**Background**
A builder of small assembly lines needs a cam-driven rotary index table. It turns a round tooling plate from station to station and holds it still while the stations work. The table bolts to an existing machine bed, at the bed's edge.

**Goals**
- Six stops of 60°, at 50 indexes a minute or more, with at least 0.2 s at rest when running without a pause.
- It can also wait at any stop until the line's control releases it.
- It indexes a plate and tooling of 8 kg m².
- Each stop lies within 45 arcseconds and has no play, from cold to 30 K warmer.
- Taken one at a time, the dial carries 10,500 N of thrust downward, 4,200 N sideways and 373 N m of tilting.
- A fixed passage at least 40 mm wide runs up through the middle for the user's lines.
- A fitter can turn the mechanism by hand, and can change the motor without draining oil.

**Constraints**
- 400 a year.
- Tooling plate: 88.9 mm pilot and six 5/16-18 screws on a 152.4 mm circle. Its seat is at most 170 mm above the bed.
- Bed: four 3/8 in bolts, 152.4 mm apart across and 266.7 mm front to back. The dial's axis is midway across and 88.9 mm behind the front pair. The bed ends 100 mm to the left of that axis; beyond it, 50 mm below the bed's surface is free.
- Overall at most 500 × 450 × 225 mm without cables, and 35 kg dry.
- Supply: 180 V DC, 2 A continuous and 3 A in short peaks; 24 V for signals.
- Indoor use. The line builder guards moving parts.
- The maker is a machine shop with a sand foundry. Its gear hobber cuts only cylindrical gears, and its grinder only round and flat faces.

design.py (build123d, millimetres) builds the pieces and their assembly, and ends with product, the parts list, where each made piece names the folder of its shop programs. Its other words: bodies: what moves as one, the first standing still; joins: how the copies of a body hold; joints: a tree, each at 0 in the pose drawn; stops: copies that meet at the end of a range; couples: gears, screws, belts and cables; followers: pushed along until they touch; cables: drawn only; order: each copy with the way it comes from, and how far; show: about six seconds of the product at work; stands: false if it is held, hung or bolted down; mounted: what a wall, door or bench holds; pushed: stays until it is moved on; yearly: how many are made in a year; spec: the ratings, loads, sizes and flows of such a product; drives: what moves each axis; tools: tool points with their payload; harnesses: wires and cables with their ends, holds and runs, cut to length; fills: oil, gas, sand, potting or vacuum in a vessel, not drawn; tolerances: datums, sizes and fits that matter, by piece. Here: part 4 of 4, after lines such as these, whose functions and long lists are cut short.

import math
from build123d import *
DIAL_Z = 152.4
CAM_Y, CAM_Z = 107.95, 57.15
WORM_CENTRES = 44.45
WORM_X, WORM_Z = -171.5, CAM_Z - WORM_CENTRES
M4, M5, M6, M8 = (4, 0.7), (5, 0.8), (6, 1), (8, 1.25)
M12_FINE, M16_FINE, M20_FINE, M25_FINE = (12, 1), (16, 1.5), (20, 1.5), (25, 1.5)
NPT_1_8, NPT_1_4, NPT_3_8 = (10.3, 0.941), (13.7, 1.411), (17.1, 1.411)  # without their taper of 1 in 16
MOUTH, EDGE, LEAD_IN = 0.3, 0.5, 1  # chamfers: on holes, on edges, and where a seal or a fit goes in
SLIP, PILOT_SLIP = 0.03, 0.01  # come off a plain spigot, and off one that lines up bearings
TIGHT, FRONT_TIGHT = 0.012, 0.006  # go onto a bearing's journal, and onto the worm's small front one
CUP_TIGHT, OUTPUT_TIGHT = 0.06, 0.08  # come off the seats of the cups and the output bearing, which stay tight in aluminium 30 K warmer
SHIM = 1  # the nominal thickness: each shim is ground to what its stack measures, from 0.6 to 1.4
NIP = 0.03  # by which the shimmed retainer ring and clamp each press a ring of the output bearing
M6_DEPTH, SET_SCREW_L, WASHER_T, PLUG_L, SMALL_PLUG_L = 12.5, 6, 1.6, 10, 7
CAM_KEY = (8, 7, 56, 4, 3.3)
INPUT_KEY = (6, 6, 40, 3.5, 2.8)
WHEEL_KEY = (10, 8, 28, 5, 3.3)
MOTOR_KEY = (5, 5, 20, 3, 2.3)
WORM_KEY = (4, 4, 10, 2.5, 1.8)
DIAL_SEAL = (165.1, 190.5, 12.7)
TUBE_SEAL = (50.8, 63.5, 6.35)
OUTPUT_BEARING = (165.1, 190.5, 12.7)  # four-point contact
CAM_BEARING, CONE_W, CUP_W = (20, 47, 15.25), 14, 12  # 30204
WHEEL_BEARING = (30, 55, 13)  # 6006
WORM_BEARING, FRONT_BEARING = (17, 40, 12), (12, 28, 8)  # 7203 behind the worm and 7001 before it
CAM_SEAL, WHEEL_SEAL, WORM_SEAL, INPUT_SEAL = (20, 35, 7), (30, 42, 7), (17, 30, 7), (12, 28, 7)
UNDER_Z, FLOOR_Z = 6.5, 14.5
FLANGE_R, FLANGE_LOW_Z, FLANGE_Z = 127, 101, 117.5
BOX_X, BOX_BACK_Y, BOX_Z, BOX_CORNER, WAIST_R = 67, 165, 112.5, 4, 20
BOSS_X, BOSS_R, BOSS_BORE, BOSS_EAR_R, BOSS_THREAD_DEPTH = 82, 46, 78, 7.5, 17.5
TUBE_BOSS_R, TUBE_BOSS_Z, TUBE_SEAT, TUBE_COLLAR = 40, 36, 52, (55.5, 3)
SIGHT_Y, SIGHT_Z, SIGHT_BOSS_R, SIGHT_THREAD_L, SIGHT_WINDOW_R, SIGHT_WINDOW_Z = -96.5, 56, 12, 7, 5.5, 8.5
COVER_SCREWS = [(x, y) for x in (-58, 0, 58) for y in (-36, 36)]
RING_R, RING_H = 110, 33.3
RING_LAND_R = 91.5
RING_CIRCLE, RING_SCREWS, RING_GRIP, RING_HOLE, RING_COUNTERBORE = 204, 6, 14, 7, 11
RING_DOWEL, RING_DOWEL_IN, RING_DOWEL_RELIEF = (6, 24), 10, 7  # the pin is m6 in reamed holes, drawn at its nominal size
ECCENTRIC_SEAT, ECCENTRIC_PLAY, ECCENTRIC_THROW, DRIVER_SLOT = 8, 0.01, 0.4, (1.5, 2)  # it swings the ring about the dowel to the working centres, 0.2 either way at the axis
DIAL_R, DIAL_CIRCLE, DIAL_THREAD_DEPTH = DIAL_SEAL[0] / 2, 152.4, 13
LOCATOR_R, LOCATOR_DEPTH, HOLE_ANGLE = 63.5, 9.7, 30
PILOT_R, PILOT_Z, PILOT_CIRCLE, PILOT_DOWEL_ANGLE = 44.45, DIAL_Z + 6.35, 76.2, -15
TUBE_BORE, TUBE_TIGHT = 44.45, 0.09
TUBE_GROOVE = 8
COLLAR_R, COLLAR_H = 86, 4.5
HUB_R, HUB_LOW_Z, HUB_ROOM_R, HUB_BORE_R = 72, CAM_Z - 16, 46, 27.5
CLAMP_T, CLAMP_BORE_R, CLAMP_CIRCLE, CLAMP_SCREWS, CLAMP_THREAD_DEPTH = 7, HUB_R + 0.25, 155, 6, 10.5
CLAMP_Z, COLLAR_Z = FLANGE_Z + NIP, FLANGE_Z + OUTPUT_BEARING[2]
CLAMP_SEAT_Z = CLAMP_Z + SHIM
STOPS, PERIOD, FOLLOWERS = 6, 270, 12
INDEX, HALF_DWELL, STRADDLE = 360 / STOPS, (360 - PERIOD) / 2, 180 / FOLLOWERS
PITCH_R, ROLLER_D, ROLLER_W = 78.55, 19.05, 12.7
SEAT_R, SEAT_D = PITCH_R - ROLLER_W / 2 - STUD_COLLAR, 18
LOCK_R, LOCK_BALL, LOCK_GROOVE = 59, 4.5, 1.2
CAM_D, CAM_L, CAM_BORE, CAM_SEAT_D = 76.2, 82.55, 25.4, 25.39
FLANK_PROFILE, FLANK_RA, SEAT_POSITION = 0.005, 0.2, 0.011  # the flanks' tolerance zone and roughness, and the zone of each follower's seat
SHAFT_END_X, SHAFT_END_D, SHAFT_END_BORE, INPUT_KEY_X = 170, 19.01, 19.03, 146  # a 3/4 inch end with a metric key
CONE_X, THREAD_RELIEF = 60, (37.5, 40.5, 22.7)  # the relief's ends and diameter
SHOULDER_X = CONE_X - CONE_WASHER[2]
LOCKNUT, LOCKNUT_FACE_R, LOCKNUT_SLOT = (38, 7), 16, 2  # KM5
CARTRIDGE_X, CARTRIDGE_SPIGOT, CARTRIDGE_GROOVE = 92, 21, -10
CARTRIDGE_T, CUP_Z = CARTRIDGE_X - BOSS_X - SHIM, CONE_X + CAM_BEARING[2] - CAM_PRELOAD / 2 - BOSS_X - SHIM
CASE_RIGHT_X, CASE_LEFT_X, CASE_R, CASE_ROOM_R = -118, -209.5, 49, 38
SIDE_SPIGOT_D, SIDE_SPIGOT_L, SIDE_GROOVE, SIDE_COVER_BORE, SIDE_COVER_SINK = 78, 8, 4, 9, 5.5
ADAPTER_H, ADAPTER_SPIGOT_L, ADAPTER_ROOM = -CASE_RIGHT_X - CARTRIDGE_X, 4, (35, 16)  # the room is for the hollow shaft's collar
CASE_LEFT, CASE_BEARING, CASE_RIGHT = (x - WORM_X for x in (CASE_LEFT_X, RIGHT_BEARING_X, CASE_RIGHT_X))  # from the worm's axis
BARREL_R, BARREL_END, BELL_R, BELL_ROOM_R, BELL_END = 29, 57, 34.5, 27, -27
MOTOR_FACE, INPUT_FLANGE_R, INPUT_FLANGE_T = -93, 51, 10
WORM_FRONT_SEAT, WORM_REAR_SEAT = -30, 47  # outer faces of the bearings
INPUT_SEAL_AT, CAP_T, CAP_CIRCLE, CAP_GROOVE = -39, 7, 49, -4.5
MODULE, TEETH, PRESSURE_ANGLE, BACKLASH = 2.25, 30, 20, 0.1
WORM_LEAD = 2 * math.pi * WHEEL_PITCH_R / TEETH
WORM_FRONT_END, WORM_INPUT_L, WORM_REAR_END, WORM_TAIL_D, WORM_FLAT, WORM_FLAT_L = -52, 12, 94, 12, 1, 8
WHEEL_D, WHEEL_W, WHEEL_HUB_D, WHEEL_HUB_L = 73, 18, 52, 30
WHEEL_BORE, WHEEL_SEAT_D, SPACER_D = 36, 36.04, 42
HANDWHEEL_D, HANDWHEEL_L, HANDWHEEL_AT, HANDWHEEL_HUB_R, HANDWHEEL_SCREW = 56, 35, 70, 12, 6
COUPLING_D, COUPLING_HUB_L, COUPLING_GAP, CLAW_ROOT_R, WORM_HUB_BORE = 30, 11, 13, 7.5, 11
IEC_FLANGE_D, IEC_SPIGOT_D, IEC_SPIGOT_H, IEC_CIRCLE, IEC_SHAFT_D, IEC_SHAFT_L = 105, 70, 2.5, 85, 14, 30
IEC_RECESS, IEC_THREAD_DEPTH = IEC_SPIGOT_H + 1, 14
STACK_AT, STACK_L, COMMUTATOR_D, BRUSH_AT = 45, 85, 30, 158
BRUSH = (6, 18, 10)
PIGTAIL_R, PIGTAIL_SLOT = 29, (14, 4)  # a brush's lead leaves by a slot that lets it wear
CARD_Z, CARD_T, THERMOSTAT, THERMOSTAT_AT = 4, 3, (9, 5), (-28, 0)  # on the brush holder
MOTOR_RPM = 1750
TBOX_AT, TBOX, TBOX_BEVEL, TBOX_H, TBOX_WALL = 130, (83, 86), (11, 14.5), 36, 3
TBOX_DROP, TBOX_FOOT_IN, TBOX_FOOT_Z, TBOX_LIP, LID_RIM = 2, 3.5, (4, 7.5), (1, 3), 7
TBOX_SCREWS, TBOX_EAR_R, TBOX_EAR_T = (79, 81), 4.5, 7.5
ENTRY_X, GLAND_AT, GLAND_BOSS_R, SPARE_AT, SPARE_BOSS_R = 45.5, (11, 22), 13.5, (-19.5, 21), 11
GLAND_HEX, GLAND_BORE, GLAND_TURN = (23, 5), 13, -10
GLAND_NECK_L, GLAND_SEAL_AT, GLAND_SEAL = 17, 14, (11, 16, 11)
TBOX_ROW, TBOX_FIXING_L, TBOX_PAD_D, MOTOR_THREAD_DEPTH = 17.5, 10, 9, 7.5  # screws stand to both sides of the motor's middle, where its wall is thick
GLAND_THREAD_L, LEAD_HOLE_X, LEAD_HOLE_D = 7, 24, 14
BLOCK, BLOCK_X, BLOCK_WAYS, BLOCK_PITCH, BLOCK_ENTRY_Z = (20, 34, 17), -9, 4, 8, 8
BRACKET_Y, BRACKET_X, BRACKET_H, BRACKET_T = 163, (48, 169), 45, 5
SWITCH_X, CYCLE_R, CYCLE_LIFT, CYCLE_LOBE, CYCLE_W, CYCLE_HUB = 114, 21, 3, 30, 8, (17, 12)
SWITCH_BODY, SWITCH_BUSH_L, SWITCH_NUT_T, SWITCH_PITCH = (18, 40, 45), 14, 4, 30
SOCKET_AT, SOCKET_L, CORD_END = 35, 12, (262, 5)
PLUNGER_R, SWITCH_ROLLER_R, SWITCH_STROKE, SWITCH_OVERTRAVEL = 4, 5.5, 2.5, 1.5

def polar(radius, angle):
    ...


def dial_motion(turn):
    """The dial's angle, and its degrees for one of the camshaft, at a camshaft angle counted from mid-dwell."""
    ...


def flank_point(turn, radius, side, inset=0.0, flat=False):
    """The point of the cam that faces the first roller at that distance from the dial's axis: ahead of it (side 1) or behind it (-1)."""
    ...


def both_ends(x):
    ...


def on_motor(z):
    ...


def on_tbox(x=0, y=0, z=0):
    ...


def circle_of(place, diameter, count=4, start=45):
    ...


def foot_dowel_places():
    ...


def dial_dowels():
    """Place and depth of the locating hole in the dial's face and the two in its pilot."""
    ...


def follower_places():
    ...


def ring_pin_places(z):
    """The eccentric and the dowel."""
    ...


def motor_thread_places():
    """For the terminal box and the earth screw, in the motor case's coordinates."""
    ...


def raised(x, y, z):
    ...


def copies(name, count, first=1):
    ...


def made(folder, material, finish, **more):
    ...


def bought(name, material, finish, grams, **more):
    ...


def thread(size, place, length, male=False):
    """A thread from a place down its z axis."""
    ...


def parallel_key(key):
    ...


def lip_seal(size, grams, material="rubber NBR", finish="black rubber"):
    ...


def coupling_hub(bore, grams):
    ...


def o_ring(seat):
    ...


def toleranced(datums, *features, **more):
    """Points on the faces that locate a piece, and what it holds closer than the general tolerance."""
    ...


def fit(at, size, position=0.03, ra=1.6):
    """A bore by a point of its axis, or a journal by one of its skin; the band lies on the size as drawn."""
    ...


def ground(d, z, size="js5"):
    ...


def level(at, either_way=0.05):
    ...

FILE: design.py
def flank(turn, side, track):
    """A working flank of the cam, where it meets the first roller at that camshaft angle; the second track is the first one turned end for end."""
    at = flank_point(turn, PITCH_R + ROLLER_W / 4, side).rotate(Axis.Y, track)
    return {"at": list(at), "profile": FLANK_PROFILE, "rib_thickness": [-FLANK_PROFILE, FLANK_PROFILE], "ra": FLANK_RA}


def put(names, way=None, travel=40, **more):
    step = {"put": [names] if isinstance(names, str) else names, **more}
    return {**step, "from": list(way), "travel": travel} if way else step


def motor_leads(name, copy, at, side, length, wires):
    """From a place by the brushes through the case's hole to the block's upper (side 1), middle (0) or lower (-1) terminals."""
    start, hole = on_motor(BRUSH_AT) * Pos(at), on_tbox(LEAD_HOLE_X, TBOX_DROP + side * 0.3 * LEAD_HOLE_D)
    terminal = on_tbox(BLOCK_X + BLOCK[0] / 2, side * 1.5 * BLOCK_PITCH, TBOX_WALL + BLOCK_ENTRY_Z)
    return {"name": name, "after": "Cable gland-1",
            "ends": {"motor": {"on": copy, "by": "lead", "at": raised(*start.position), "out": LEFT, "row": ABOVE, "pitch": 4},
                     "block": {"on": "Terminal block-1", "by": "ferrule", "at": raised(*terminal.position), "out": FRONT, "row": ABOVE, "pitch": BLOCK_PITCH}},
            "runs": [["motor", length, raised(*hole.position), "block"]],
            "wires": [[net, f"motor.{pin}", f"block.{pin}", kind, amps] for pin, (net, kind, amps) in enumerate(wires, 1)]}


def ball_bearing(bearing, number=1):
    return [f"{bearing} {part}-{number}" for part in ("inner ring", "outer ring", "balls")]


def show_moves():
    """The camshaft turns steadily, the dial follows the cam's law, and the two rollers that straddle the rib roll along its flanks."""
    spins = [0.0] * FOLLOWERS
    for step in range(1, round(SHOW_INDEXES * 360 / SHOW_STEP) + 1):
        angle, rate = dial_motion(step * SHOW_STEP)
        move = {"camshaft": step * SHOW_STEP, "dial": angle}
        for k in range(FOLLOWERS):
            swing = (angle + (2 * k - 1) * STRADDLE + 180) % 360 - 180
            if abs(swing) < 2 * STRADDLE:
                rolled = math.hypot(CAM_Y - polar(PITCH_R, swing)[0], rate * PITCH_R) * SHOW_STEP / (ROLLER_D / 2)
                spins[k] += math.copysign(rolled, swing)
                move[f"roller {k + 1}"] = round(spins[k], 1)
        yield move


RIGHT, LEFT, BACK, FRONT, ABOVE, BELOW = (1, 0, 0), (-1, 0, 0), (0, 1, 0), (0, -1, 0), (0, 0, 1), (0, 0, -1)
SILVER, BLACK_OXIDE = "#a9acab paint", "blackened steel"
MOTOR = "permanent-magnet DC motor 180 V 1.8 A 250 W 1750 rpm, IEC 71 B14, with thermostat 130 C and suppression capacitors"
SWITCH = "roller plunger limit switch 24 V 1 A, spring return, M12 socket"
# The two followers of a stop are of one grade, picked so that the six pairs, pushed apart, measure alike within 0.003 either way
FOLLOWER = "needle cam follower 19.05 x 12.7, stud 11.1 with lock groove, graded in steps of 0.002"
# The output bearing's tight seats close its clearance and preload it
FOUR_POINT = "four-point contact ball bearing 165.1 x 190.5 x 12.7, radial clearance 0 to 0.01, run-out 0.01, sealed and greased"
# The worm set comes from a gear maker, run in and marked as a pair, with bore and shaft ends finished to order
WORM_SET = "of a matched worm gear set 30:1, module 2.25, centres 44.45, DIN 3974 quality 7, backlash 0.06 to 0.12"
TAPERED = "tapered roller bearing 30204, 20 x 47 x 15.25"
ANGULAR = "angular contact ball bearing 7203 B, 17 x 40 x 12"
SMALL_ANGULAR = "angular contact ball bearing 7001 B, 12 x 28 x 8"
DEEP_GROOVE = "deep groove ball bearing 6006 2RS, 30 x 55 x 13"
SERRATED = "serrated lock washer DIN 6798 A 4.3"
SIGHT = "oil sight glass 3/8 NPT"
GLAND = "cable gland M20 x 1.5"
STUDS = copies("Follower stud", FOLLOWERS)
ROLLERS = {f"roller {k}": [f"Follower roller-{k}", f"Follower needles-{k}"] for k in range(1, FOLLOWERS + 1)}
ARMATURE = ["Motor shaft-1", "Motor laminations-1", "Motor winding-1", "Motor commutator-1", *copies("Motor bearing inner ring", 2), *copies("Motor bearing balls", 2)]
MOTOR_UNIT = ["Motor case-1", "Motor front shield-1", "Motor rear shield-1", *copies("Motor tie bolt", 4), "Motor yoke-1", *copies("Motor magnet", 2), "Motor brush holder-1",
              *copies("Motor brush", 2), *copies("Motor brush spring", 2), "Motor thermostat-1", *copies("Motor bearing outer ring", 2), "Motor wave washer-1", *ARMATURE,
              "Base gasket-1", "Terminal box-1", "Terminal block-1", *copies("Terminal sleeve", BLOCK_WAYS), *copies("Terminal screw", 2 * BLOCK_WAYS)]
SOCKET_Y, SOCKET_Z = BRACKET_Y + BRACKET_T + SOCKET_AT, CAM_Z - SWITCH_BODY[1] / 2 - SOCKET_L
SHOW_STEP, SHOW_INDEXES, SHOW_CYCLE = 7.5, 3, 2  # camshaft degrees, indexes, seconds for each

product = {
    "name": "Cam-driven rotary index table",
    "yearly": 400,
    "pieces": {
        "Housing": made("housing", "aluminium A356", SILVER),
        "Centre tube": made("centre_tube", "steel C45", "steel", inside="dark steel"),
        "Cover gasket": made("cover_gasket", "rubber NBR", "black rubber"),
        "Access cover": made("access_cover", "mild steel S235", SILVER),
        "Retainer ring": made("retainer_ring", "aluminium 6061-T6", "aluminium"),
        "Follower wheel": made("follower_wheel", "ductile iron", "#8c857a cast iron"),
        "Bearing clamp": made("bearing_clamp", "steel C45", "steel"),
        "Camshaft": made("camshaft", "alloy steel 42CrMo4", "steel"),
        "Cam": made("cam", "nitriding steel 31CrMoV9", "steel"),
        "Cartridge": made("cartridge", "aluminium 6061-T6", SILVER),
        "Cartridge shim": made("cartridge_shim", "steel DC01", "steel"),
        "Cycle cam": made("cycle_cam", "steel C45", BLACK_OXIDE),
        "Switch bracket": made("switch_bracket", "structural steel S355", SILVER),
        "Reducer adapter": made("reducer_adapter", "aluminium 6061-T6", SILVER),
        "Reducer case": made("reducer_case", "aluminium A356", SILVER),
        "Reducer cover": made("reducer_cover", "aluminium A356", SILVER),
        "Hollow shaft": made("hollow_shaft", "steel C45", "steel"),
        "Wheel spacer": made("wheel_spacer", "steel C45", "steel"),
        "Worm shim": made("worm_shim", "steel DC01", "steel"),
        "Worm cap": made("worm_cap", "aluminium 6061-T6", SILVER),
        "Eccentric": made("eccentric", "alloy steel 42CrMo4", BLACK_OXIDE),
        "Clamp shim": made("clamp_shim", "steel DC01", "steel"),
        "Ring shim": made("ring_shim", "steel DC01", "steel"),

        "Worm shaft": bought(f"worm shaft, case-hardened 60 HRC, thread and journals ground to Ra 0.4, journals js5 as drawn and in line within 0.015, {WORM_SET}", "case-hardening steel 16MnCr5", "steel", 237),
        "Worm wheel": bought(f"worm wheel, 30 throated teeth, hobbed to Ra 0.8, bore 36 H6 with keyway, {WORM_SET}", "bronze CuSn12", "bronze", 537),
        "Output bearing outer ring": bought(FOUR_POINT, "bearing steel 100Cr6", "steel", 215),
        "Output bearing balls": bought(FOUR_POINT, "bearing steel 100Cr6", "chrome", 75),
        "Output bearing inner ring": bought(FOUR_POINT, "bearing steel 100Cr6", "steel", 190),
        "Camshaft bearing cone": bought(TAPERED, "bearing steel 100Cr6", "steel", 48),
        "Camshaft bearing rollers": bought(TAPERED, "bearing steel 100Cr6", "chrome", 32),
        "Camshaft bearing cup": bought(TAPERED, "bearing steel 100Cr6", "steel", 45),
        "Worm bearing inner ring": bought(ANGULAR, "bearing steel 100Cr6", "steel", 18),
        "Worm bearing balls": bought(ANGULAR, "bearing steel 100Cr6", "chrome", 14),
        "Worm bearing outer ring": bought(ANGULAR, "bearing steel 100Cr6", "steel", 33),
        "Worm front bearing inner ring": bought(SMALL_ANGULAR, "bearing steel 100Cr6", "steel", 5.5),
        "Worm front bearing balls": bought(SMALL_ANGULAR, "bearing steel 100Cr6", "chrome", 5),
        "Worm front bearing outer ring": bought(SMALL_ANGULAR, "bearing steel 100Cr6", "steel", 10.5),
        "Worm coupling hub": coupling_hub(WORM_HUB_BORE, 21),
        "Motor coupling hub": coupling_hub(IEC_SHAFT_D, 19),
        "Coupling spider": bought("jaw coupling spider size 14, 92 Shore A, 7.5 N m", "rubber PU", "yellow plastic", 4),
        "Wheel bearing inner ring": bought(DEEP_GROOVE, "bearing steel 100Cr6", "steel", 38),
        "Wheel bearing balls": bought(DEEP_GROOVE, "bearing steel 100Cr6", "chrome", 20),
        "Wheel bearing outer ring": bought(DEEP_GROOVE, "bearing steel 100Cr6", "steel", 60),
        "Wheel shim": bought("shim ring DIN 988 45 x 55 x 0.5", "steel", "steel", 3),
        "Cone washer": bought("support washer DIN 988 S 20 x 28 x 2", "spring steel", "steel", 4.7),
        "Follower stud": bought(FOLLOWER, "bearing steel 100Cr6", "steel", 29),
        "Follower roller": bought(FOLLOWER, "bearing steel 100Cr6", "steel", 10),
        "Follower needles": bought(FOLLOWER, "bearing steel 100Cr6", "chrome", 5),
        "Dial seal": lip_seal(DIAL_SEAL, 38),
        "Dial seal case": lip_seal(DIAL_SEAL, 100, "steel DC01", "#55533f paint"),
        "Dial seal garter": lip_seal(DIAL_SEAL, 8, "spring steel", "steel"),
        "Tube seal": lip_seal(TUBE_SEAL, 14),
        "Camshaft seal": lip_seal(CAM_SEAL, 7),
        "Hollow shaft seal": lip_seal(WHEEL_SEAL, 8),
        "Input seal": lip_seal(INPUT_SEAL, 6),
        "Worm cap seal": lip_seal(WORM_SEAL, 6),
        "Tube O-ring": o_ring(TUBE_SEAT),
        "Cartridge O-ring": o_ring(BOSS_BORE),
        "Side cover O-ring": o_ring(SIDE_SPIGOT_D),
        "Worm cap O-ring": o_ring(WORM_BEARING[1]),
        "Cam key": parallel_key(CAM_KEY),
        "Input key": parallel_key(INPUT_KEY),
        "Wheel key": parallel_key(WHEEL_KEY),
        "Worm key": parallel_key(WORM_KEY),
        "Motor key": parallel_key(MOTOR_KEY),
        "Locknut": bought("locknut KM5, M25 x 1.5", "steel", "steel", 28, threads=[thread(M25_FINE, Pos(0, 0, LOCKNUT[1]), LOCKNUT[1])]),
        "Circlip": bought("circlip DIN 472 28 x 1.2", "spring steel", BLACK_OXIDE, 1.8, flexible=True),
        "Tab washer": bought("tab washer MB5", "steel", "steel", 6),  # it goes on flat; its tab is bent over once the nut is tight
        "Sight glass": bought(SIGHT, "brass C360", "brass", 30, threads=[thread(NPT_3_8, Pos(0, 0, 2), SIGHT_THREAD_L + 2, male=True)]),
        "Sight window": bought(SIGHT, "glass", "clear", 1),
        "Oil plug": bought("socket pipe plug 1/4 NPT", "steel", "zinc steel", 10, threads=[thread(NPT_1_4, Location(), PLUG_L, male=True)]),
        "Reducer plug": bought("socket pipe plug 1/8 NPT", "steel", "zinc steel", 4, threads=[thread(NPT_1_8, Location(), SMALL_PLUG_L, male=True)]),
        "Oil vent": bought("pressure vent plug 1/4 NPT", "steel", "zinc steel", 22, threads=[thread(NPT_1_4, Pos(0, 0, 2), PLUG_L + 2, male=True)]),
        "Reducer vent": bought("pressure vent plug 1/8 NPT", "steel", "zinc steel", 11, threads=[thread(NPT_1_8, Pos(0, 0, 2), SMALL_PLUG_L + 2, male=True)]),
        "Handwheel": bought("solid handwheel 56, bore 12, steel hub", "bakelite", "black plastic", 95,
                            threads=[thread(M6, Location((HANDWHEEL_HUB_R, 0, HANDWHEEL_SCREW), (0, 90, 0)), HANDWHEEL_HUB_R - WORM_TAIL_D / 2)]),
        "Limit switch": bought(SWITCH, "zinc", "dark grey paint", 110, threads=[thread(M12_FINE, Pos(0, 0, SWITCH_BUSH_L), SWITCH_BUSH_L, male=True)]),
        "Switch plunger": bought(SWITCH, "stainless steel 303", "steel", 15),
        "Switch nut": bought("panel nut M12 x 1", "steel", "zinc steel", 4, threads=[thread(M12_FINE, Pos(0, 0, SWITCH_NUT_T), SWITCH_NUT_T)]),

        "Motor case": bought(MOTOR, "aluminium 6063-T6", "#1d1e20 paint", 700, threads=[thread(M4, place, MOTOR_THREAD_DEPTH) for place in motor_thread_places()]),
        "Motor front shield": bought(MOTOR, "aluminium A380", "aluminium", 370, threads=[thread(M6, place, IEC_THREAD_DEPTH) for place in circle_of(Rot(180, 0, 0), IEC_CIRCLE)]),
        "Motor rear shield": bought(MOTOR, "aluminium A380", "#98968e cast aluminium", 240),
        "Motor tie bolt": bought(MOTOR, "steel", "zinc steel", 16),
        "Motor yoke": bought(MOTOR, "mild steel S235", "steel", 1580),
        "Motor magnet": bought(MOTOR, "ferrite", "dark grey", 350),
        "Motor brush holder": bought(MOTOR, "bakelite", "brown plastic", 35),
        "Motor brush": bought(MOTOR, "graphite", "black", 3),
        "Motor bearing inner ring": bought(MOTOR, "bearing steel 100Cr6", "steel", 13),
        "Motor bearing balls": bought(MOTOR, "bearing steel 100Cr6", "chrome", 9),
        "Motor bearing outer ring": bought(MOTOR, "bearing steel 100Cr6", "steel", 23),
        "Motor brush spring": bought(MOTOR, "spring steel", "steel", 0.2),
        "Motor wave washer": bought(MOTOR, "spring steel", "steel", 0.8),
        "Motor thermostat": bought(MOTOR, "PBT-GF30", "white plastic", 2),
        "Motor shaft": bought(MOTOR, "steel C45", "steel", 390),
        "Motor laminations": bought(MOTOR, "electrical steel M400-50A", "dark steel", 1170),
        "Motor winding": bought(MOTOR, "copper", "copper", 600),
        "Motor commutator": bought(MOTOR, "copper", "copper", 55),
        "Terminal box": bought(MOTOR, "aluminium A380", "black paint", 140, threads=[
            *[thread(M4, Pos(0, 0, TBOX_H) * place, TBOX_EAR_T) for place in GridLocations(*TBOX_SCREWS, 2, 2)],
            thread(M20_FINE, Location((ENTRY_X, *GLAND_AT), (0, 90, 0)), GLAND_THREAD_L)]),
        "Base gasket": bought(MOTOR, "rubber NBR", "black rubber", 3),
        "Terminal block": bought(MOTOR, "PA6 V0", "white plastic", 9),
        "Terminal sleeve": bought(MOTOR, "brass C360", "brass", 3),
        "Terminal screw": bought(MOTOR, "steel", "zinc steel", 0.7),
        "Terminal lid": bought("terminal box lid, supplied with the box", "aluminium A380", "black paint", 78),
        "Lid gasket": bought("terminal box gasket, supplied with the box", "rubber NBR", "black rubber", 2),
        "Cable gland": bought(GLAND, "PA6", "black plastic", 6, threads=[
            thread(M20_FINE, Location(), GLAND_THREAD_L, male=True), thread(M20_FINE, Pos(0, 0, GLAND_NECK_L), GLAND_NECK_L - GLAND_HEX[1], male=True)]),
        "Gland nut": bought(GLAND, "PA6", "black plastic", 4, threads=[thread(M20_FINE, Rot(180, 0, 0), GLAND_NECK_L - GLAND_HEX[1])]),
        "Gland seal": bought(GLAND, "rubber NBR", "black rubber", 1.5),

        "Cover screw": {"bought": "ISO10642 M5x12", "finish": BLACK_OXIDE},
        "Ring screw": {"bought": "ISO4762 M6x25", "finish": BLACK_OXIDE},
        "Adapter screw": {"bought": "ISO4762 M6x25", "finish": BLACK_OXIDE},
        "Flange screw": {"bought": "ISO4762 M6x25", "finish": BLACK_OXIDE},
        "Flange washer": {"bought": "ISO7089 M6", "finish": "zinc steel"},
        "Flange lock washer": bought("split lock washer DIN 127 B 6", "spring steel", BLACK_OXIDE, 0.9),
        "Cartridge screw": {"bought": "ISO4762 M6x25", "finish": "zinc steel"},
        "Bracket screw": {"bought": "ISO4762 M6x16", "finish": "zinc steel"},
        "Reducer screw": {"bought": "ISO4762 M8x25", "finish": "zinc steel"},
        "Clamp screw": {"bought": "ISO4762 M5x16", "finish": BLACK_OXIDE},
        "Side cover screw": {"bought": "ISO4762 M5x16", "finish": "zinc steel"},
        "Worm cap screw": {"bought": "ISO4762 M4x16", "finish": "zinc steel"},
        "Lid screw": {"bought": "ISO7045 M4x14", "finish": "zinc steel"},
        "Lid lock washer": bought("split lock washer DIN 127 B 4", "spring steel", "zinc steel", 0.2),
        "Terminal box screw": {"bought": "ISO7045 M4x10", "finish": "zinc steel"},
        "Terminal box lock washer": bought(SERRATED, "spring steel", "zinc steel", 0.15),
        "Earth screw": {"bought": "ISO7045 M4x8", "finish": "zinc steel"},
        "Earth washer": {"bought": "ISO7089 M4", "finish": "zinc steel"},
        "Earth lock washer": bought(SERRATED, "spring steel", "zinc steel", 0.15),
        "Lock screw": {"bought": "ISO4026 M6x6", "finish": BLACK_OXIDE},
        "Set screw": {"bought": "ISO4026 M6x6", "finish": BLACK_OXIDE},
        "Collar screw": {"bought": "ISO4026 M6x6", "finish": BLACK_OXIDE},
        "Hub screw": {"bought": "ISO4026 M4x6", "finish": BLACK_OXIDE},
        "Lock ball": {"bought": f"BALL {LOCK_BALL}"},
        "Ring dowel": {"bought": "ISO2338 6x24"},
    },
    "bodies": {
        "frame": ["Housing-1"],
        "dial": ["Follower wheel-1", "Output bearing inner ring-1", "Output bearing balls-1", "Tube seal-1", "Clamp shim-1", "Bearing clamp-1", *copies("Clamp screw", CLAMP_SCREWS),
                 *STUDS, *copies("Lock ball", FOLLOWERS), *copies("Lock screw", FOLLOWERS)],
        **ROLLERS,
        "camshaft": ["Camshaft-1", "Cam-1", "Cam key-1", "Input key-1", *copies("Tab washer", 2), *copies("Locknut", 2), *copies("Camshaft bearing cone", 2),
                     *copies("Camshaft bearing rollers", 2), "Cycle cam-1", "Set screw-1", "Hollow shaft-1", "Worm wheel-1", "Wheel key-1", "Wheel spacer-1",
                     *copies("Cone washer", 2), *copies("Wheel bearing inner ring", 2), *copies("Wheel bearing balls", 2), *copies("Collar screw", 2)],
        "worm": ["Worm shaft-1", "Worm bearing inner ring-1", "Worm bearing balls-1", "Worm front bearing inner ring-1", "Worm front bearing balls-1", "Handwheel-1", "Set screw-2",
                 "Worm key-1", "Worm coupling hub-1", "Coupling spider-1", "Motor coupling hub-1", *copies("Hub screw", 2), "Motor key-1", *ARMATURE],
        "plunger": ["Switch plunger-1"],
    },
    "joins": [
        ["Centre tube-1", "Housing-1", "press"],
        ["Ring dowel-1", "Housing-1", "press"],
        ["Output bearing outer ring-1", "Retainer ring-1", "press"],
        ["Output bearing inner ring-1", "Follower wheel-1", "press"],
        ["Dial seal-1", "Retainer ring-1", "press"],
        ["Tube seal-1", "Follower wheel-1", "press"],
        *[[name, "Follower wheel-1", "press"] for name in STUDS],
        *[[name, "Camshaft-1", "press"] for name in copies("Camshaft bearing cone", 2)],
        *[[f"{name}-{k}", f"Cartridge-{k}", "press"] for name in ("Camshaft bearing cup", "Camshaft seal") for k in (1, 2)],
        *[[name, "Hollow shaft-1", "press"] for name in copies("Wheel bearing inner ring", 2)],
        ["Worm wheel-1", "Hollow shaft-1", "press"],
        *[[f"{bearing} inner ring-1", "Worm shaft-1", "press"] for bearing in ("Worm bearing", "Worm front bearing")],
        ["Hollow shaft seal-1", "Reducer case-1", "press"],
        ["Hollow shaft seal-2", "Reducer cover-1", "press"],
        ["Circlip-1", "Reducer case-1", "snap"],
        ["Input seal-1", "Reducer case-1", "press"],
        ["Worm cap seal-1", "Worm cap-1", "press"],
    ],
    "joints": [
        {"name": "camshaft", "type": "hinge", "on": "frame", "moves": "camshaft", "at": raised(0, CAM_Y, CAM_Z), "axis": RIGHT},
        {"name": "worm", "type": "hinge", "on": "frame", "moves": "worm", "at": raised(WORM_X, CAM_Y, WORM_Z), "axis": FRONT},
        {"name": "dial", "type": "hinge", "on": "frame", "moves": "dial", "at": raised(0, 0, FLANGE_Z + OUTPUT_BEARING[2] / 2), "axis": ABOVE},
        *[{"name": name, "type": "hinge", "on": "dial", "moves": name, "at": raised(*(place * Pos(0, 0, PITCH_R - SEAT_R)).position), "axis": list(place.z_axis.direction)}
          for name, place in zip(ROLLERS, follower_places())],
        {"name": "switch", "type": "slide", "on": "frame", "moves": "plunger", "at": raised(SWITCH_X, BRACKET_Y, CAM_Z), "axis": BACK, "range": [-SWITCH_STROKE, SWITCH_OVERTRAVEL]},
    ],
    "stops": [{"joint": "switch", "at": end, "between": ["Switch plunger-1", "Limit switch-1"]} for end in (-SWITCH_STROKE, SWITCH_OVERTRAVEL)],
    # The worm drives the wheel; the ratio is counted from the camshaft
    "couples": [{"follows": "worm", "drive": "camshaft", "ratio": TEETH, "between": ["Worm shaft-1", "Worm wheel-1"]}],
    "followers": [
        {"joint": "dial", "between": ["Follower roller-1", "Cam-1"], "pushed": True},  # all twelve rollers in turn, two astride the rib, driven both ways
        {"joint": "switch", "between": ["Switch plunger-1", "Cycle cam-1"], "toward": -1},  # by the spring inside the switch
    ],
    # At the camshaft: the motor's 1.36 N m through 30:1 at an efficiency of 0.7; the control's current limit is to be set to 1.5 times that
    "drives": [{"joint": "camshaft", "by": ["Motor case-1", "Motor shaft-1"], "rated": 28, "peak": 42, "speed": MOTOR_RPM * 6 / TEETH, "brake": False}],
    # The payload is the rated thrust of 10,498 N; what the motor can index at full speed is an inertia of about 10 kg m2
    "tools": [{"on": "Follower wheel-1", "at": raised(0, 0, DIAL_Z), "payload_kg": 1070}],
    "stands": False,
    "mounted": ["Housing-1"],
    "fills": [{"in": "Housing-1", "of": "mineral oil", "litres": 1}, {"in": "Reducer case-1", "of": "mineral oil", "litres": 0.1}],
    # Supplies, both from the separate DC control, which has the isolator, fuse, stop button and dynamic brake:
    #   180 V DC, 1.8 A: by the user's cable through the gland, which is delivered empty, to A1 and A2 on the terminal block, with earth on the screw in the motor's case;
    #     the same cable takes the thermostat's P1 and P2 to the control's inhibit input
    #   24 V DC, 0.1 A: by a cord to the limit switch's M12 socket, as the control's stop-in-dwell input
    "cables": [],
    "harnesses": [  # the motor's own leads come fitted with it
        motor_leads("Plus lead", "Motor brush-1", (-BRUSH[0] / 2, PIGTAIL_R), 1, 96, [("A1", "0.75 mm2 red 600 V", 1.8)]),
        motor_leads("Minus lead", "Motor brush-2", (-BRUSH[0] / 2, -PIGTAIL_R), -1, 96, [("A2", "0.75 mm2 black 600 V", 1.8)]),
        motor_leads("Thermostat leads", "Motor thermostat-1", (THERMOSTAT_AT[0] - THERMOSTAT[0] / 2, 0, CARD_Z - THERMOSTAT[1] / 2), 0, 55,
                    [("P1", "0.5 mm2 white 600 V", 0.1), ("P2", "0.5 mm2 grey 600 V", 0.1)]), {
        "name": "Switch cord",  # goes on to the control
        "ends": {"switch": {"on": "Limit switch-1", "by": "M12 4", "at": raised(SWITCH_X, SOCKET_Y, SOCKET_Z), "out": BELOW, "row": RIGHT, "exit": BACK},
                 "control": {"by": "open", "at": raised(SWITCH_X, *CORD_END), "out": FRONT}},
        "runs": [["switch", 54, "control"]],
        "cables": [{"kind": "2x0.34 sensor cable", "d": 4.5, "from": "switch", "to": "control", "cores": [["+24V", "1", "1", "brown", 0.1], ["DWELL", "4", "2", "black", 0.1]]}]}],
    "tolerances": {
        "Housing": toleranced(
            [(*polar(RING_R - 1, STRADDLE), FLANGE_Z), (TUBE_SEAT / 2, 0, FLOOR_Z + 5)],
            fit((0, 0, FLOOR_Z + 5), "H7", 0.05), *[fit(place.position, "H7", 0.05) for place in both_ends(BOX_X) + ring_pin_places(FLANGE_Z - 5)],
            *[fit((place * Pos(0, 0, -5)).position, "H7", 0.1) for place in foot_dowel_places()],
            *[level((place * Pos(0, BOSS_R - 3)).position) for place in both_ends(BOSS_X)]),
        "Centre tube": toleranced(
            [(TUBE_COLLAR[0] / 2 - EDGE, 0, TUBE_COLLAR[1]), ((TUBE_SEAT + TUBE_TIGHT) / 2, 0, 2 * TUBE_GROOVE)],
            ground(TUBE_SEAT + TUBE_TIGHT, 2 * TUBE_GROOVE, "h6"), ground(TUBE_SEAL[0], DIAL_Z - UNDER_Z, "h8")),
        "Retainer ring": toleranced(
            [(*polar(RING_R - 2, STRADDLE), 0), ((OUTPUT_BEARING[1] - OUTPUT_TIGHT) / 2, 0, 5)],
            fit((0, 0, 5), "js6"), fit((0, 0, RING_H - 5), "H8", 0.1), fit(ring_pin_places(5)[1].position, "H7", 0.05),
            level((RING_LAND_R + 2, 0, OUTPUT_BEARING[2] + SHIM - NIP))),
        "Eccentric": toleranced(
            [(0, 0, -RING_DOWEL_IN), (0, (ECCENTRIC_SEAT - ECCENTRIC_PLAY) / 2, -5)],
            fit((0, (ECCENTRIC_SEAT - ECCENTRIC_PLAY) / 2, -5), "js7"), fit((ECCENTRIC_THROW, (RING_DOWEL[0] - ECCENTRIC_PLAY) / 2, 5), "js7", 0.1)),
        "Follower wheel": toleranced(
            [(COLLAR_R - 1, 0, COLLAR_Z), ((OUTPUT_BEARING[0] + TIGHT) / 2, 0, COLLAR_Z - 5)],
            *[fit((place * Pos(0, 0, -5)).position, "H7", SEAT_POSITION, 0.8) for place in follower_places()],  # 16 arcseconds either way
            *[fit((place * Pos(0, 0, -5)).position, "H7") for place, _ in dial_dowels()],
            ground(OUTPUT_BEARING[0] + TIGHT, COLLAR_Z - 5), ground(2 * DIAL_R, DIAL_Z - 5, "h8"), ground(2 * PILOT_R, DIAL_Z + 3, "h6"),
            fit((0, 0, PILOT_Z - 3), "H8", 0.1), level((LOCATOR_R, 0, DIAL_Z), 0.02), level((0, HUB_R + 2, CLAMP_SEAT_Z))),
        "Camshaft": toleranced(
            [(0, CAM_BEARING[0] / 2 + 1, SHOULDER_X), (0, (CAM_BEARING[0] + TIGHT) / 2, CONE_X + 5)],
            ground(CAM_SEAT_D, 0), *[ground(d, side * z) for d, z in ((CAM_BEARING[0] + TIGHT, CONE_X + 5), (SHAFT_END_D, INPUT_KEY_X)) for side in (1, -1)],
            level((0, CAM_BEARING[0] / 2 + 1, -SHOULDER_X), 0.1)),
        "Cam": toleranced(  # the flanks hold their profile all along; they are gauged in dwell, at the hand-overs and at mid-index
            [(CAM_L / 2, 0, CAM_BORE / 2 + 3), (0, 0, CAM_BORE / 2)], fit((0, 0, 0), "H6", 0.01, 0.4), level((-CAM_L / 2, 0, CAM_BORE / 2 + 3), 0.01),
            general=f"ISO 2768-mK; flank profile {FLANK_PROFILE}, Ra {FLANK_RA}",
            flanks=[flank(turn, side, track) for turn, side in ((0, 1), (-140, 1), (180, -1), (220, -1)) for track in (0, 180)]),
        "Cartridge": toleranced(
            [(BOSS_R - 2, 0, 0), ((BOSS_BORE - PILOT_SLIP) / 2, 0, -5)],
            fit(((BOSS_BORE - PILOT_SLIP) / 2, 0, -5), "h6"), fit((0, 0, 5 - CARTRIDGE_SPIGOT), "H7"), fit((0, 0, 0), "H7"), level((CAM_BEARING[1] / 2 - 2, 0, CUP_Z))),
        "Reducer adapter": toleranced(
            [(0, WHEEL_SEAL[1] / 2 + 5, 0), ((WHEEL_SEAL[1] - PILOT_SLIP) / 2, 0, -2)],
            fit(((WHEEL_SEAL[1] - PILOT_SLIP) / 2, 0, -2), "h7"), fit(((CAM_SEAL[1] - PILOT_SLIP) / 2, 0, ADAPTER_H + 2), "h7"),
            level((0, CAM_SEAL[1] / 2 + 5, ADAPTER_H), 0.02)),
        "Reducer case": toleranced(
            [(CASE_RIGHT, 0, CASE_ROOM_R), (CASE_BEARING - 5, 0, WHEEL_BEARING[1] / 2)],
            *[fit((x, 0, 0), "H7") for x in (CASE_RIGHT - 5, CASE_BEARING - 5, CASE_LEFT + 5)],
            *[fit((0, y, -WORM_CENTRES), "H7") for y in (WORM_REAR_SEAT - 5, WORM_FRONT_SEAT + 2)],
            fit((0, MOTOR_FACE + 2, -WORM_CENTRES), "H7", 0.05)),
        "Reducer cover": toleranced(
            [(0, CASE_R - 2, 0), (0, (SIDE_SPIGOT_D - PILOT_SLIP) / 2, 1)],
            fit((0, (SIDE_SPIGOT_D - PILOT_SLIP) / 2, 1), "h7"), fit((0, 0, 5), "H7"), fit((0, 0, -5), "H8", 0.1)),
        "Hollow shaft": toleranced(
            [(0, SPACER_D / 2 - 1, WHEEL_HUB_L / 2), (0, SHAFT_END_BORE / 2, 0)],
            fit((0, 0, 0), "js7"), ground(WHEEL_SEAT_D, 0), *[ground(WHEEL_BEARING[0] + TIGHT, z) for z in (CASE_LEFT + 5, CASE_BEARING - 5)]),
        "Worm cap": toleranced(
            [(0, BARREL_R - 2, 0), (0, (WORM_BEARING[1] - SLIP) / 2, -1)], fit((0, (WORM_BEARING[1] - SLIP) / 2, -1), "h8"), fit((0, 0, CAP_T - 3), "H8", 0.1)),
    },
    "order": [  # screws without a lock washer go in with removable threadlocker, and pipe threads with sealant
        put("Housing-1"),
        {"group": "tube", "steps": [put("Centre tube-1"), put("Tube O-ring-1", ABOVE, 150)]},
        put("@tube", BELOW, 160),
        {"group": "camshaft", "steps": [
            put("Camshaft-1"), put("Cam key-1", BACK, 15), put("Cam-1", RIGHT, 220),
            *[put([f"{name}-{k}" for name in names], way, 140)
              for names in (["Tab washer"], ["Locknut"], ["Cone washer"], ["Camshaft bearing cone", "Camshaft bearing rollers"]) for k, way in ((1, RIGHT), (2, LEFT))]]},
        put("@camshaft", RIGHT, 270),
        *[step for k, way in ((1, RIGHT), (2, LEFT)) for step in (
            {"group": f"cartridge {k}", "steps": [
                put(f"Cartridge-{k}"), put(f"Camshaft seal-{k}", way, 15),
                *[put(f"{name}-{k}", [-v for v in way], 25) for name in ("Camshaft bearing cup", "Cartridge shim", "Cartridge O-ring")]]},
            put(f"@cartridge {k}", way, 120), put(copies("Cartridge screw", 4, 4 * k - 3), way, 25))],
        {"group": "wheel", "steps": [
            put("Follower wheel-1"), put(ball_bearing("Output bearing"), BELOW, 95), put("Clamp shim-1", BELOW, 80), put("Bearing clamp-1", BELOW, 80),
            put(copies("Clamp screw", CLAMP_SCREWS), BELOW, 90), put("Ring shim-1", ABOVE, 35), put("Retainer ring-1", ABOVE, 45),  # the ring goes on at 80 C
            *[put([stud, *roller], place.z_axis.direction, 30) for stud, roller, place in zip(STUDS, ROLLERS.values(), follower_places())],
            put(copies("Lock ball", FOLLOWERS), BELOW, 15), put(copies("Lock screw", FOLLOWERS), BELOW, 15)]},
        put(["Ring dowel-1", "Eccentric-1"], ABOVE, 20),
        put("@wheel", ABOVE, 120),  # with the eccentric backed off, on liquid sealant: the joint lies above the oil, and a gasket would let the bearing's outer ring go loose
        put(copies("Ring screw", RING_SCREWS), ABOVE, 50),  # snug while the eccentric takes the dial's play out in dwell, and moves the ring 0.07 further to the working centres; then tight
        put(["Dial seal case-1", "Dial seal-1", "Dial seal garter-1"], ABOVE, 25),
        put("Tube seal-1", ABOVE, 25),
        put("Cover gasket-1", BELOW, 15),
        put("Access cover-1", BELOW, 15),
        put(copies("Cover screw", len(COVER_SCREWS)), BELOW, 20),
        put(["Sight glass-1", "Sight window-1"], FRONT, 35),
        put(["Oil vent-1", "Oil plug-1"], BACK, 35),

        {"group": "worm", "steps": [put("Worm shaft-1"), put(ball_bearing("Worm bearing"), BACK, 65)]},
        {"group": "worm cap", "steps": [put("Worm cap-1"), put("Worm cap seal-1", BACK, 15), put("Worm shim-1", FRONT, 15), put("Worm cap O-ring-1", FRONT, 15)]},
        {"group": "side cover", "steps": [put("Reducer cover-1"), put("Side cover O-ring-1", RIGHT, 15), put("Wheel shim-2", RIGHT, 20)]},
        {"group": "worm wheel", "steps": [
            put("Hollow shaft-1"), put("Wheel key-1", BELOW, 15), put("Worm wheel-1", LEFT, 65), put("Wheel spacer-1", LEFT, 45),
            put(ball_bearing("Wheel bearing", 1), RIGHT, 30), put(ball_bearing("Wheel bearing", 2), LEFT, 30)]},
        {"group": "motor", "steps": [
            put(MOTOR_UNIT), put("Motor key-1", ABOVE, 15), put("Motor coupling hub-1", BACK, 20), put("Hub screw-2", BELOW, 15), put("Coupling spider-1", BACK, 20),
            put([*copies("Terminal box lock washer", 2), "Earth lock washer-1"], LEFT, 45), put("Earth washer-1", LEFT, 45),
            put([*copies("Terminal box screw", 2), "Earth screw-1"], LEFT, 45), put(["Cable gland-1", "Gland seal-1", "Gland nut-1"], FRONT, 15)]},
        *[{"group": f"flange screw {k}", "steps": [put(f"Flange screw-{k}"), put(f"Flange lock washer-{k}", FRONT, 30), put(f"Flange washer-{k}", FRONT, 30)]} for k in range(1, 5)],

        {"group": "reducer", "steps": [
            put("Reducer case-1"), put("Wheel shim-1", LEFT, 100), put("@worm wheel", LEFT, 115),
            put("@side cover", LEFT, 30), put(copies("Side cover screw", 4), LEFT, 25), put("@worm", BACK, 130, lead=WORM_LEAD, at=raised(WORM_X, CAM_Y, WORM_Z)),
            put(ball_bearing("Worm front bearing"), FRONT, 80), put("Circlip-1", FRONT, 70),
            put("@worm cap", BACK, 55), put(copies("Worm cap screw", 4), BACK, 50), put("Input seal-1", FRONT, 65), put("Worm key-1", path=[[0, 0, 6], [0, -60, 0]]),
            put("Worm coupling hub-1", FRONT, 60), put("Hub screw-1", BELOW, 40),
            put("Hollow shaft seal-1", RIGHT, 35), put("Hollow shaft seal-2", LEFT, 15), put("Reducer plug-1", BACK, 15), put("Reducer plug-2", BELOW, 15),
            put("Collar screw-1", FRONT, 15), put("Collar screw-2", BELOW, 15),  # both are tightened through the adapter, once the reducer is on
            put("Handwheel-1", BACK, 30), put("Set screw-2", ABOVE, 30), put("@motor", FRONT, 60),
            *[put(f"@flange screw {k}", path=[[0, 22.5, 0], [0, 0, up]]) for k, up in enumerate((90, -40, -40, 90), 1)]]},  # the upper two take a short-arm key
        put("Reducer adapter-1", LEFT, 90),
        put(copies("Adapter screw", 4), LEFT, 40),
        put("Input key-1", BACK, 15),
        put("@reducer", LEFT, 75),
        put(copies("Reducer screw", 2), LEFT, 32),
        put("Reducer vent-1", BACK, 15),
        put("Lid gasket-1", LEFT, 15),
        put("Terminal lid-1", LEFT, 15),
        put(copies("Lid lock washer", 4), LEFT, 15),
        put(copies("Lid screw", 4), LEFT, 25),

        {"group": "switch", "steps": [put("Switch bracket-1"), put(["Limit switch-1", "Switch plunger-1"], BACK, 45), put("Switch nut-1", FRONT, 40)]},
        put("@switch", BACK, 60),
        put(copies("Bracket screw", 2), BACK, 20),
        put("Cycle cam-1", RIGHT, 85),
        put("Set screw-1", ABOVE, 20),
    ],
    "show": [{"move": move, "seconds": SHOW_CYCLE * SHOW_STEP / 360, "steady": True} for move in show_moves()],
    "spec": {
        "size": [443, 402, 199],
        "grams": 31000,
        "volts": 180,
        "watts": 250,
        "mates": [["Reducer case-1", "IEC 71 B14 bell"], ["Motor front shield-1", "IEC 71 B14 motor"], ["Motor coupling hub-1", "keyed hub 14"],
                  ["Worm coupling hub-1", "jaw hub 14"], ["Coupling spider-1", "spider 14"],
                  ["Camshaft-1", "keyed shaft 19"], ["Hollow shaft-1", "keyed hub 19"],
                  ["Follower wheel-1", "PCD 152.4"], ["Follower wheel-1", "PCD 76.2"]],
        "loads": [{"on": "Follower wheel-1", "newtons": 10498, "way": BELOW, "at": raised(0, 0, DIAL_Z)},
                  {"on": "Follower wheel-1", "newtons": 4204, "way": RIGHT, "at": raised(0, 0, DIAL_Z)},
                  {"on": "Follower wheel-1", "newtons": round(373000 / DIAL_R), "way": BELOW, "at": raised(0, -DIAL_R, DIAL_Z)},  # the rated tilting moment
                  {"joint": "dial", "newton_metres": 444},
                  {"joint": "camshaft", "newton_metres": 55}],
    },
}
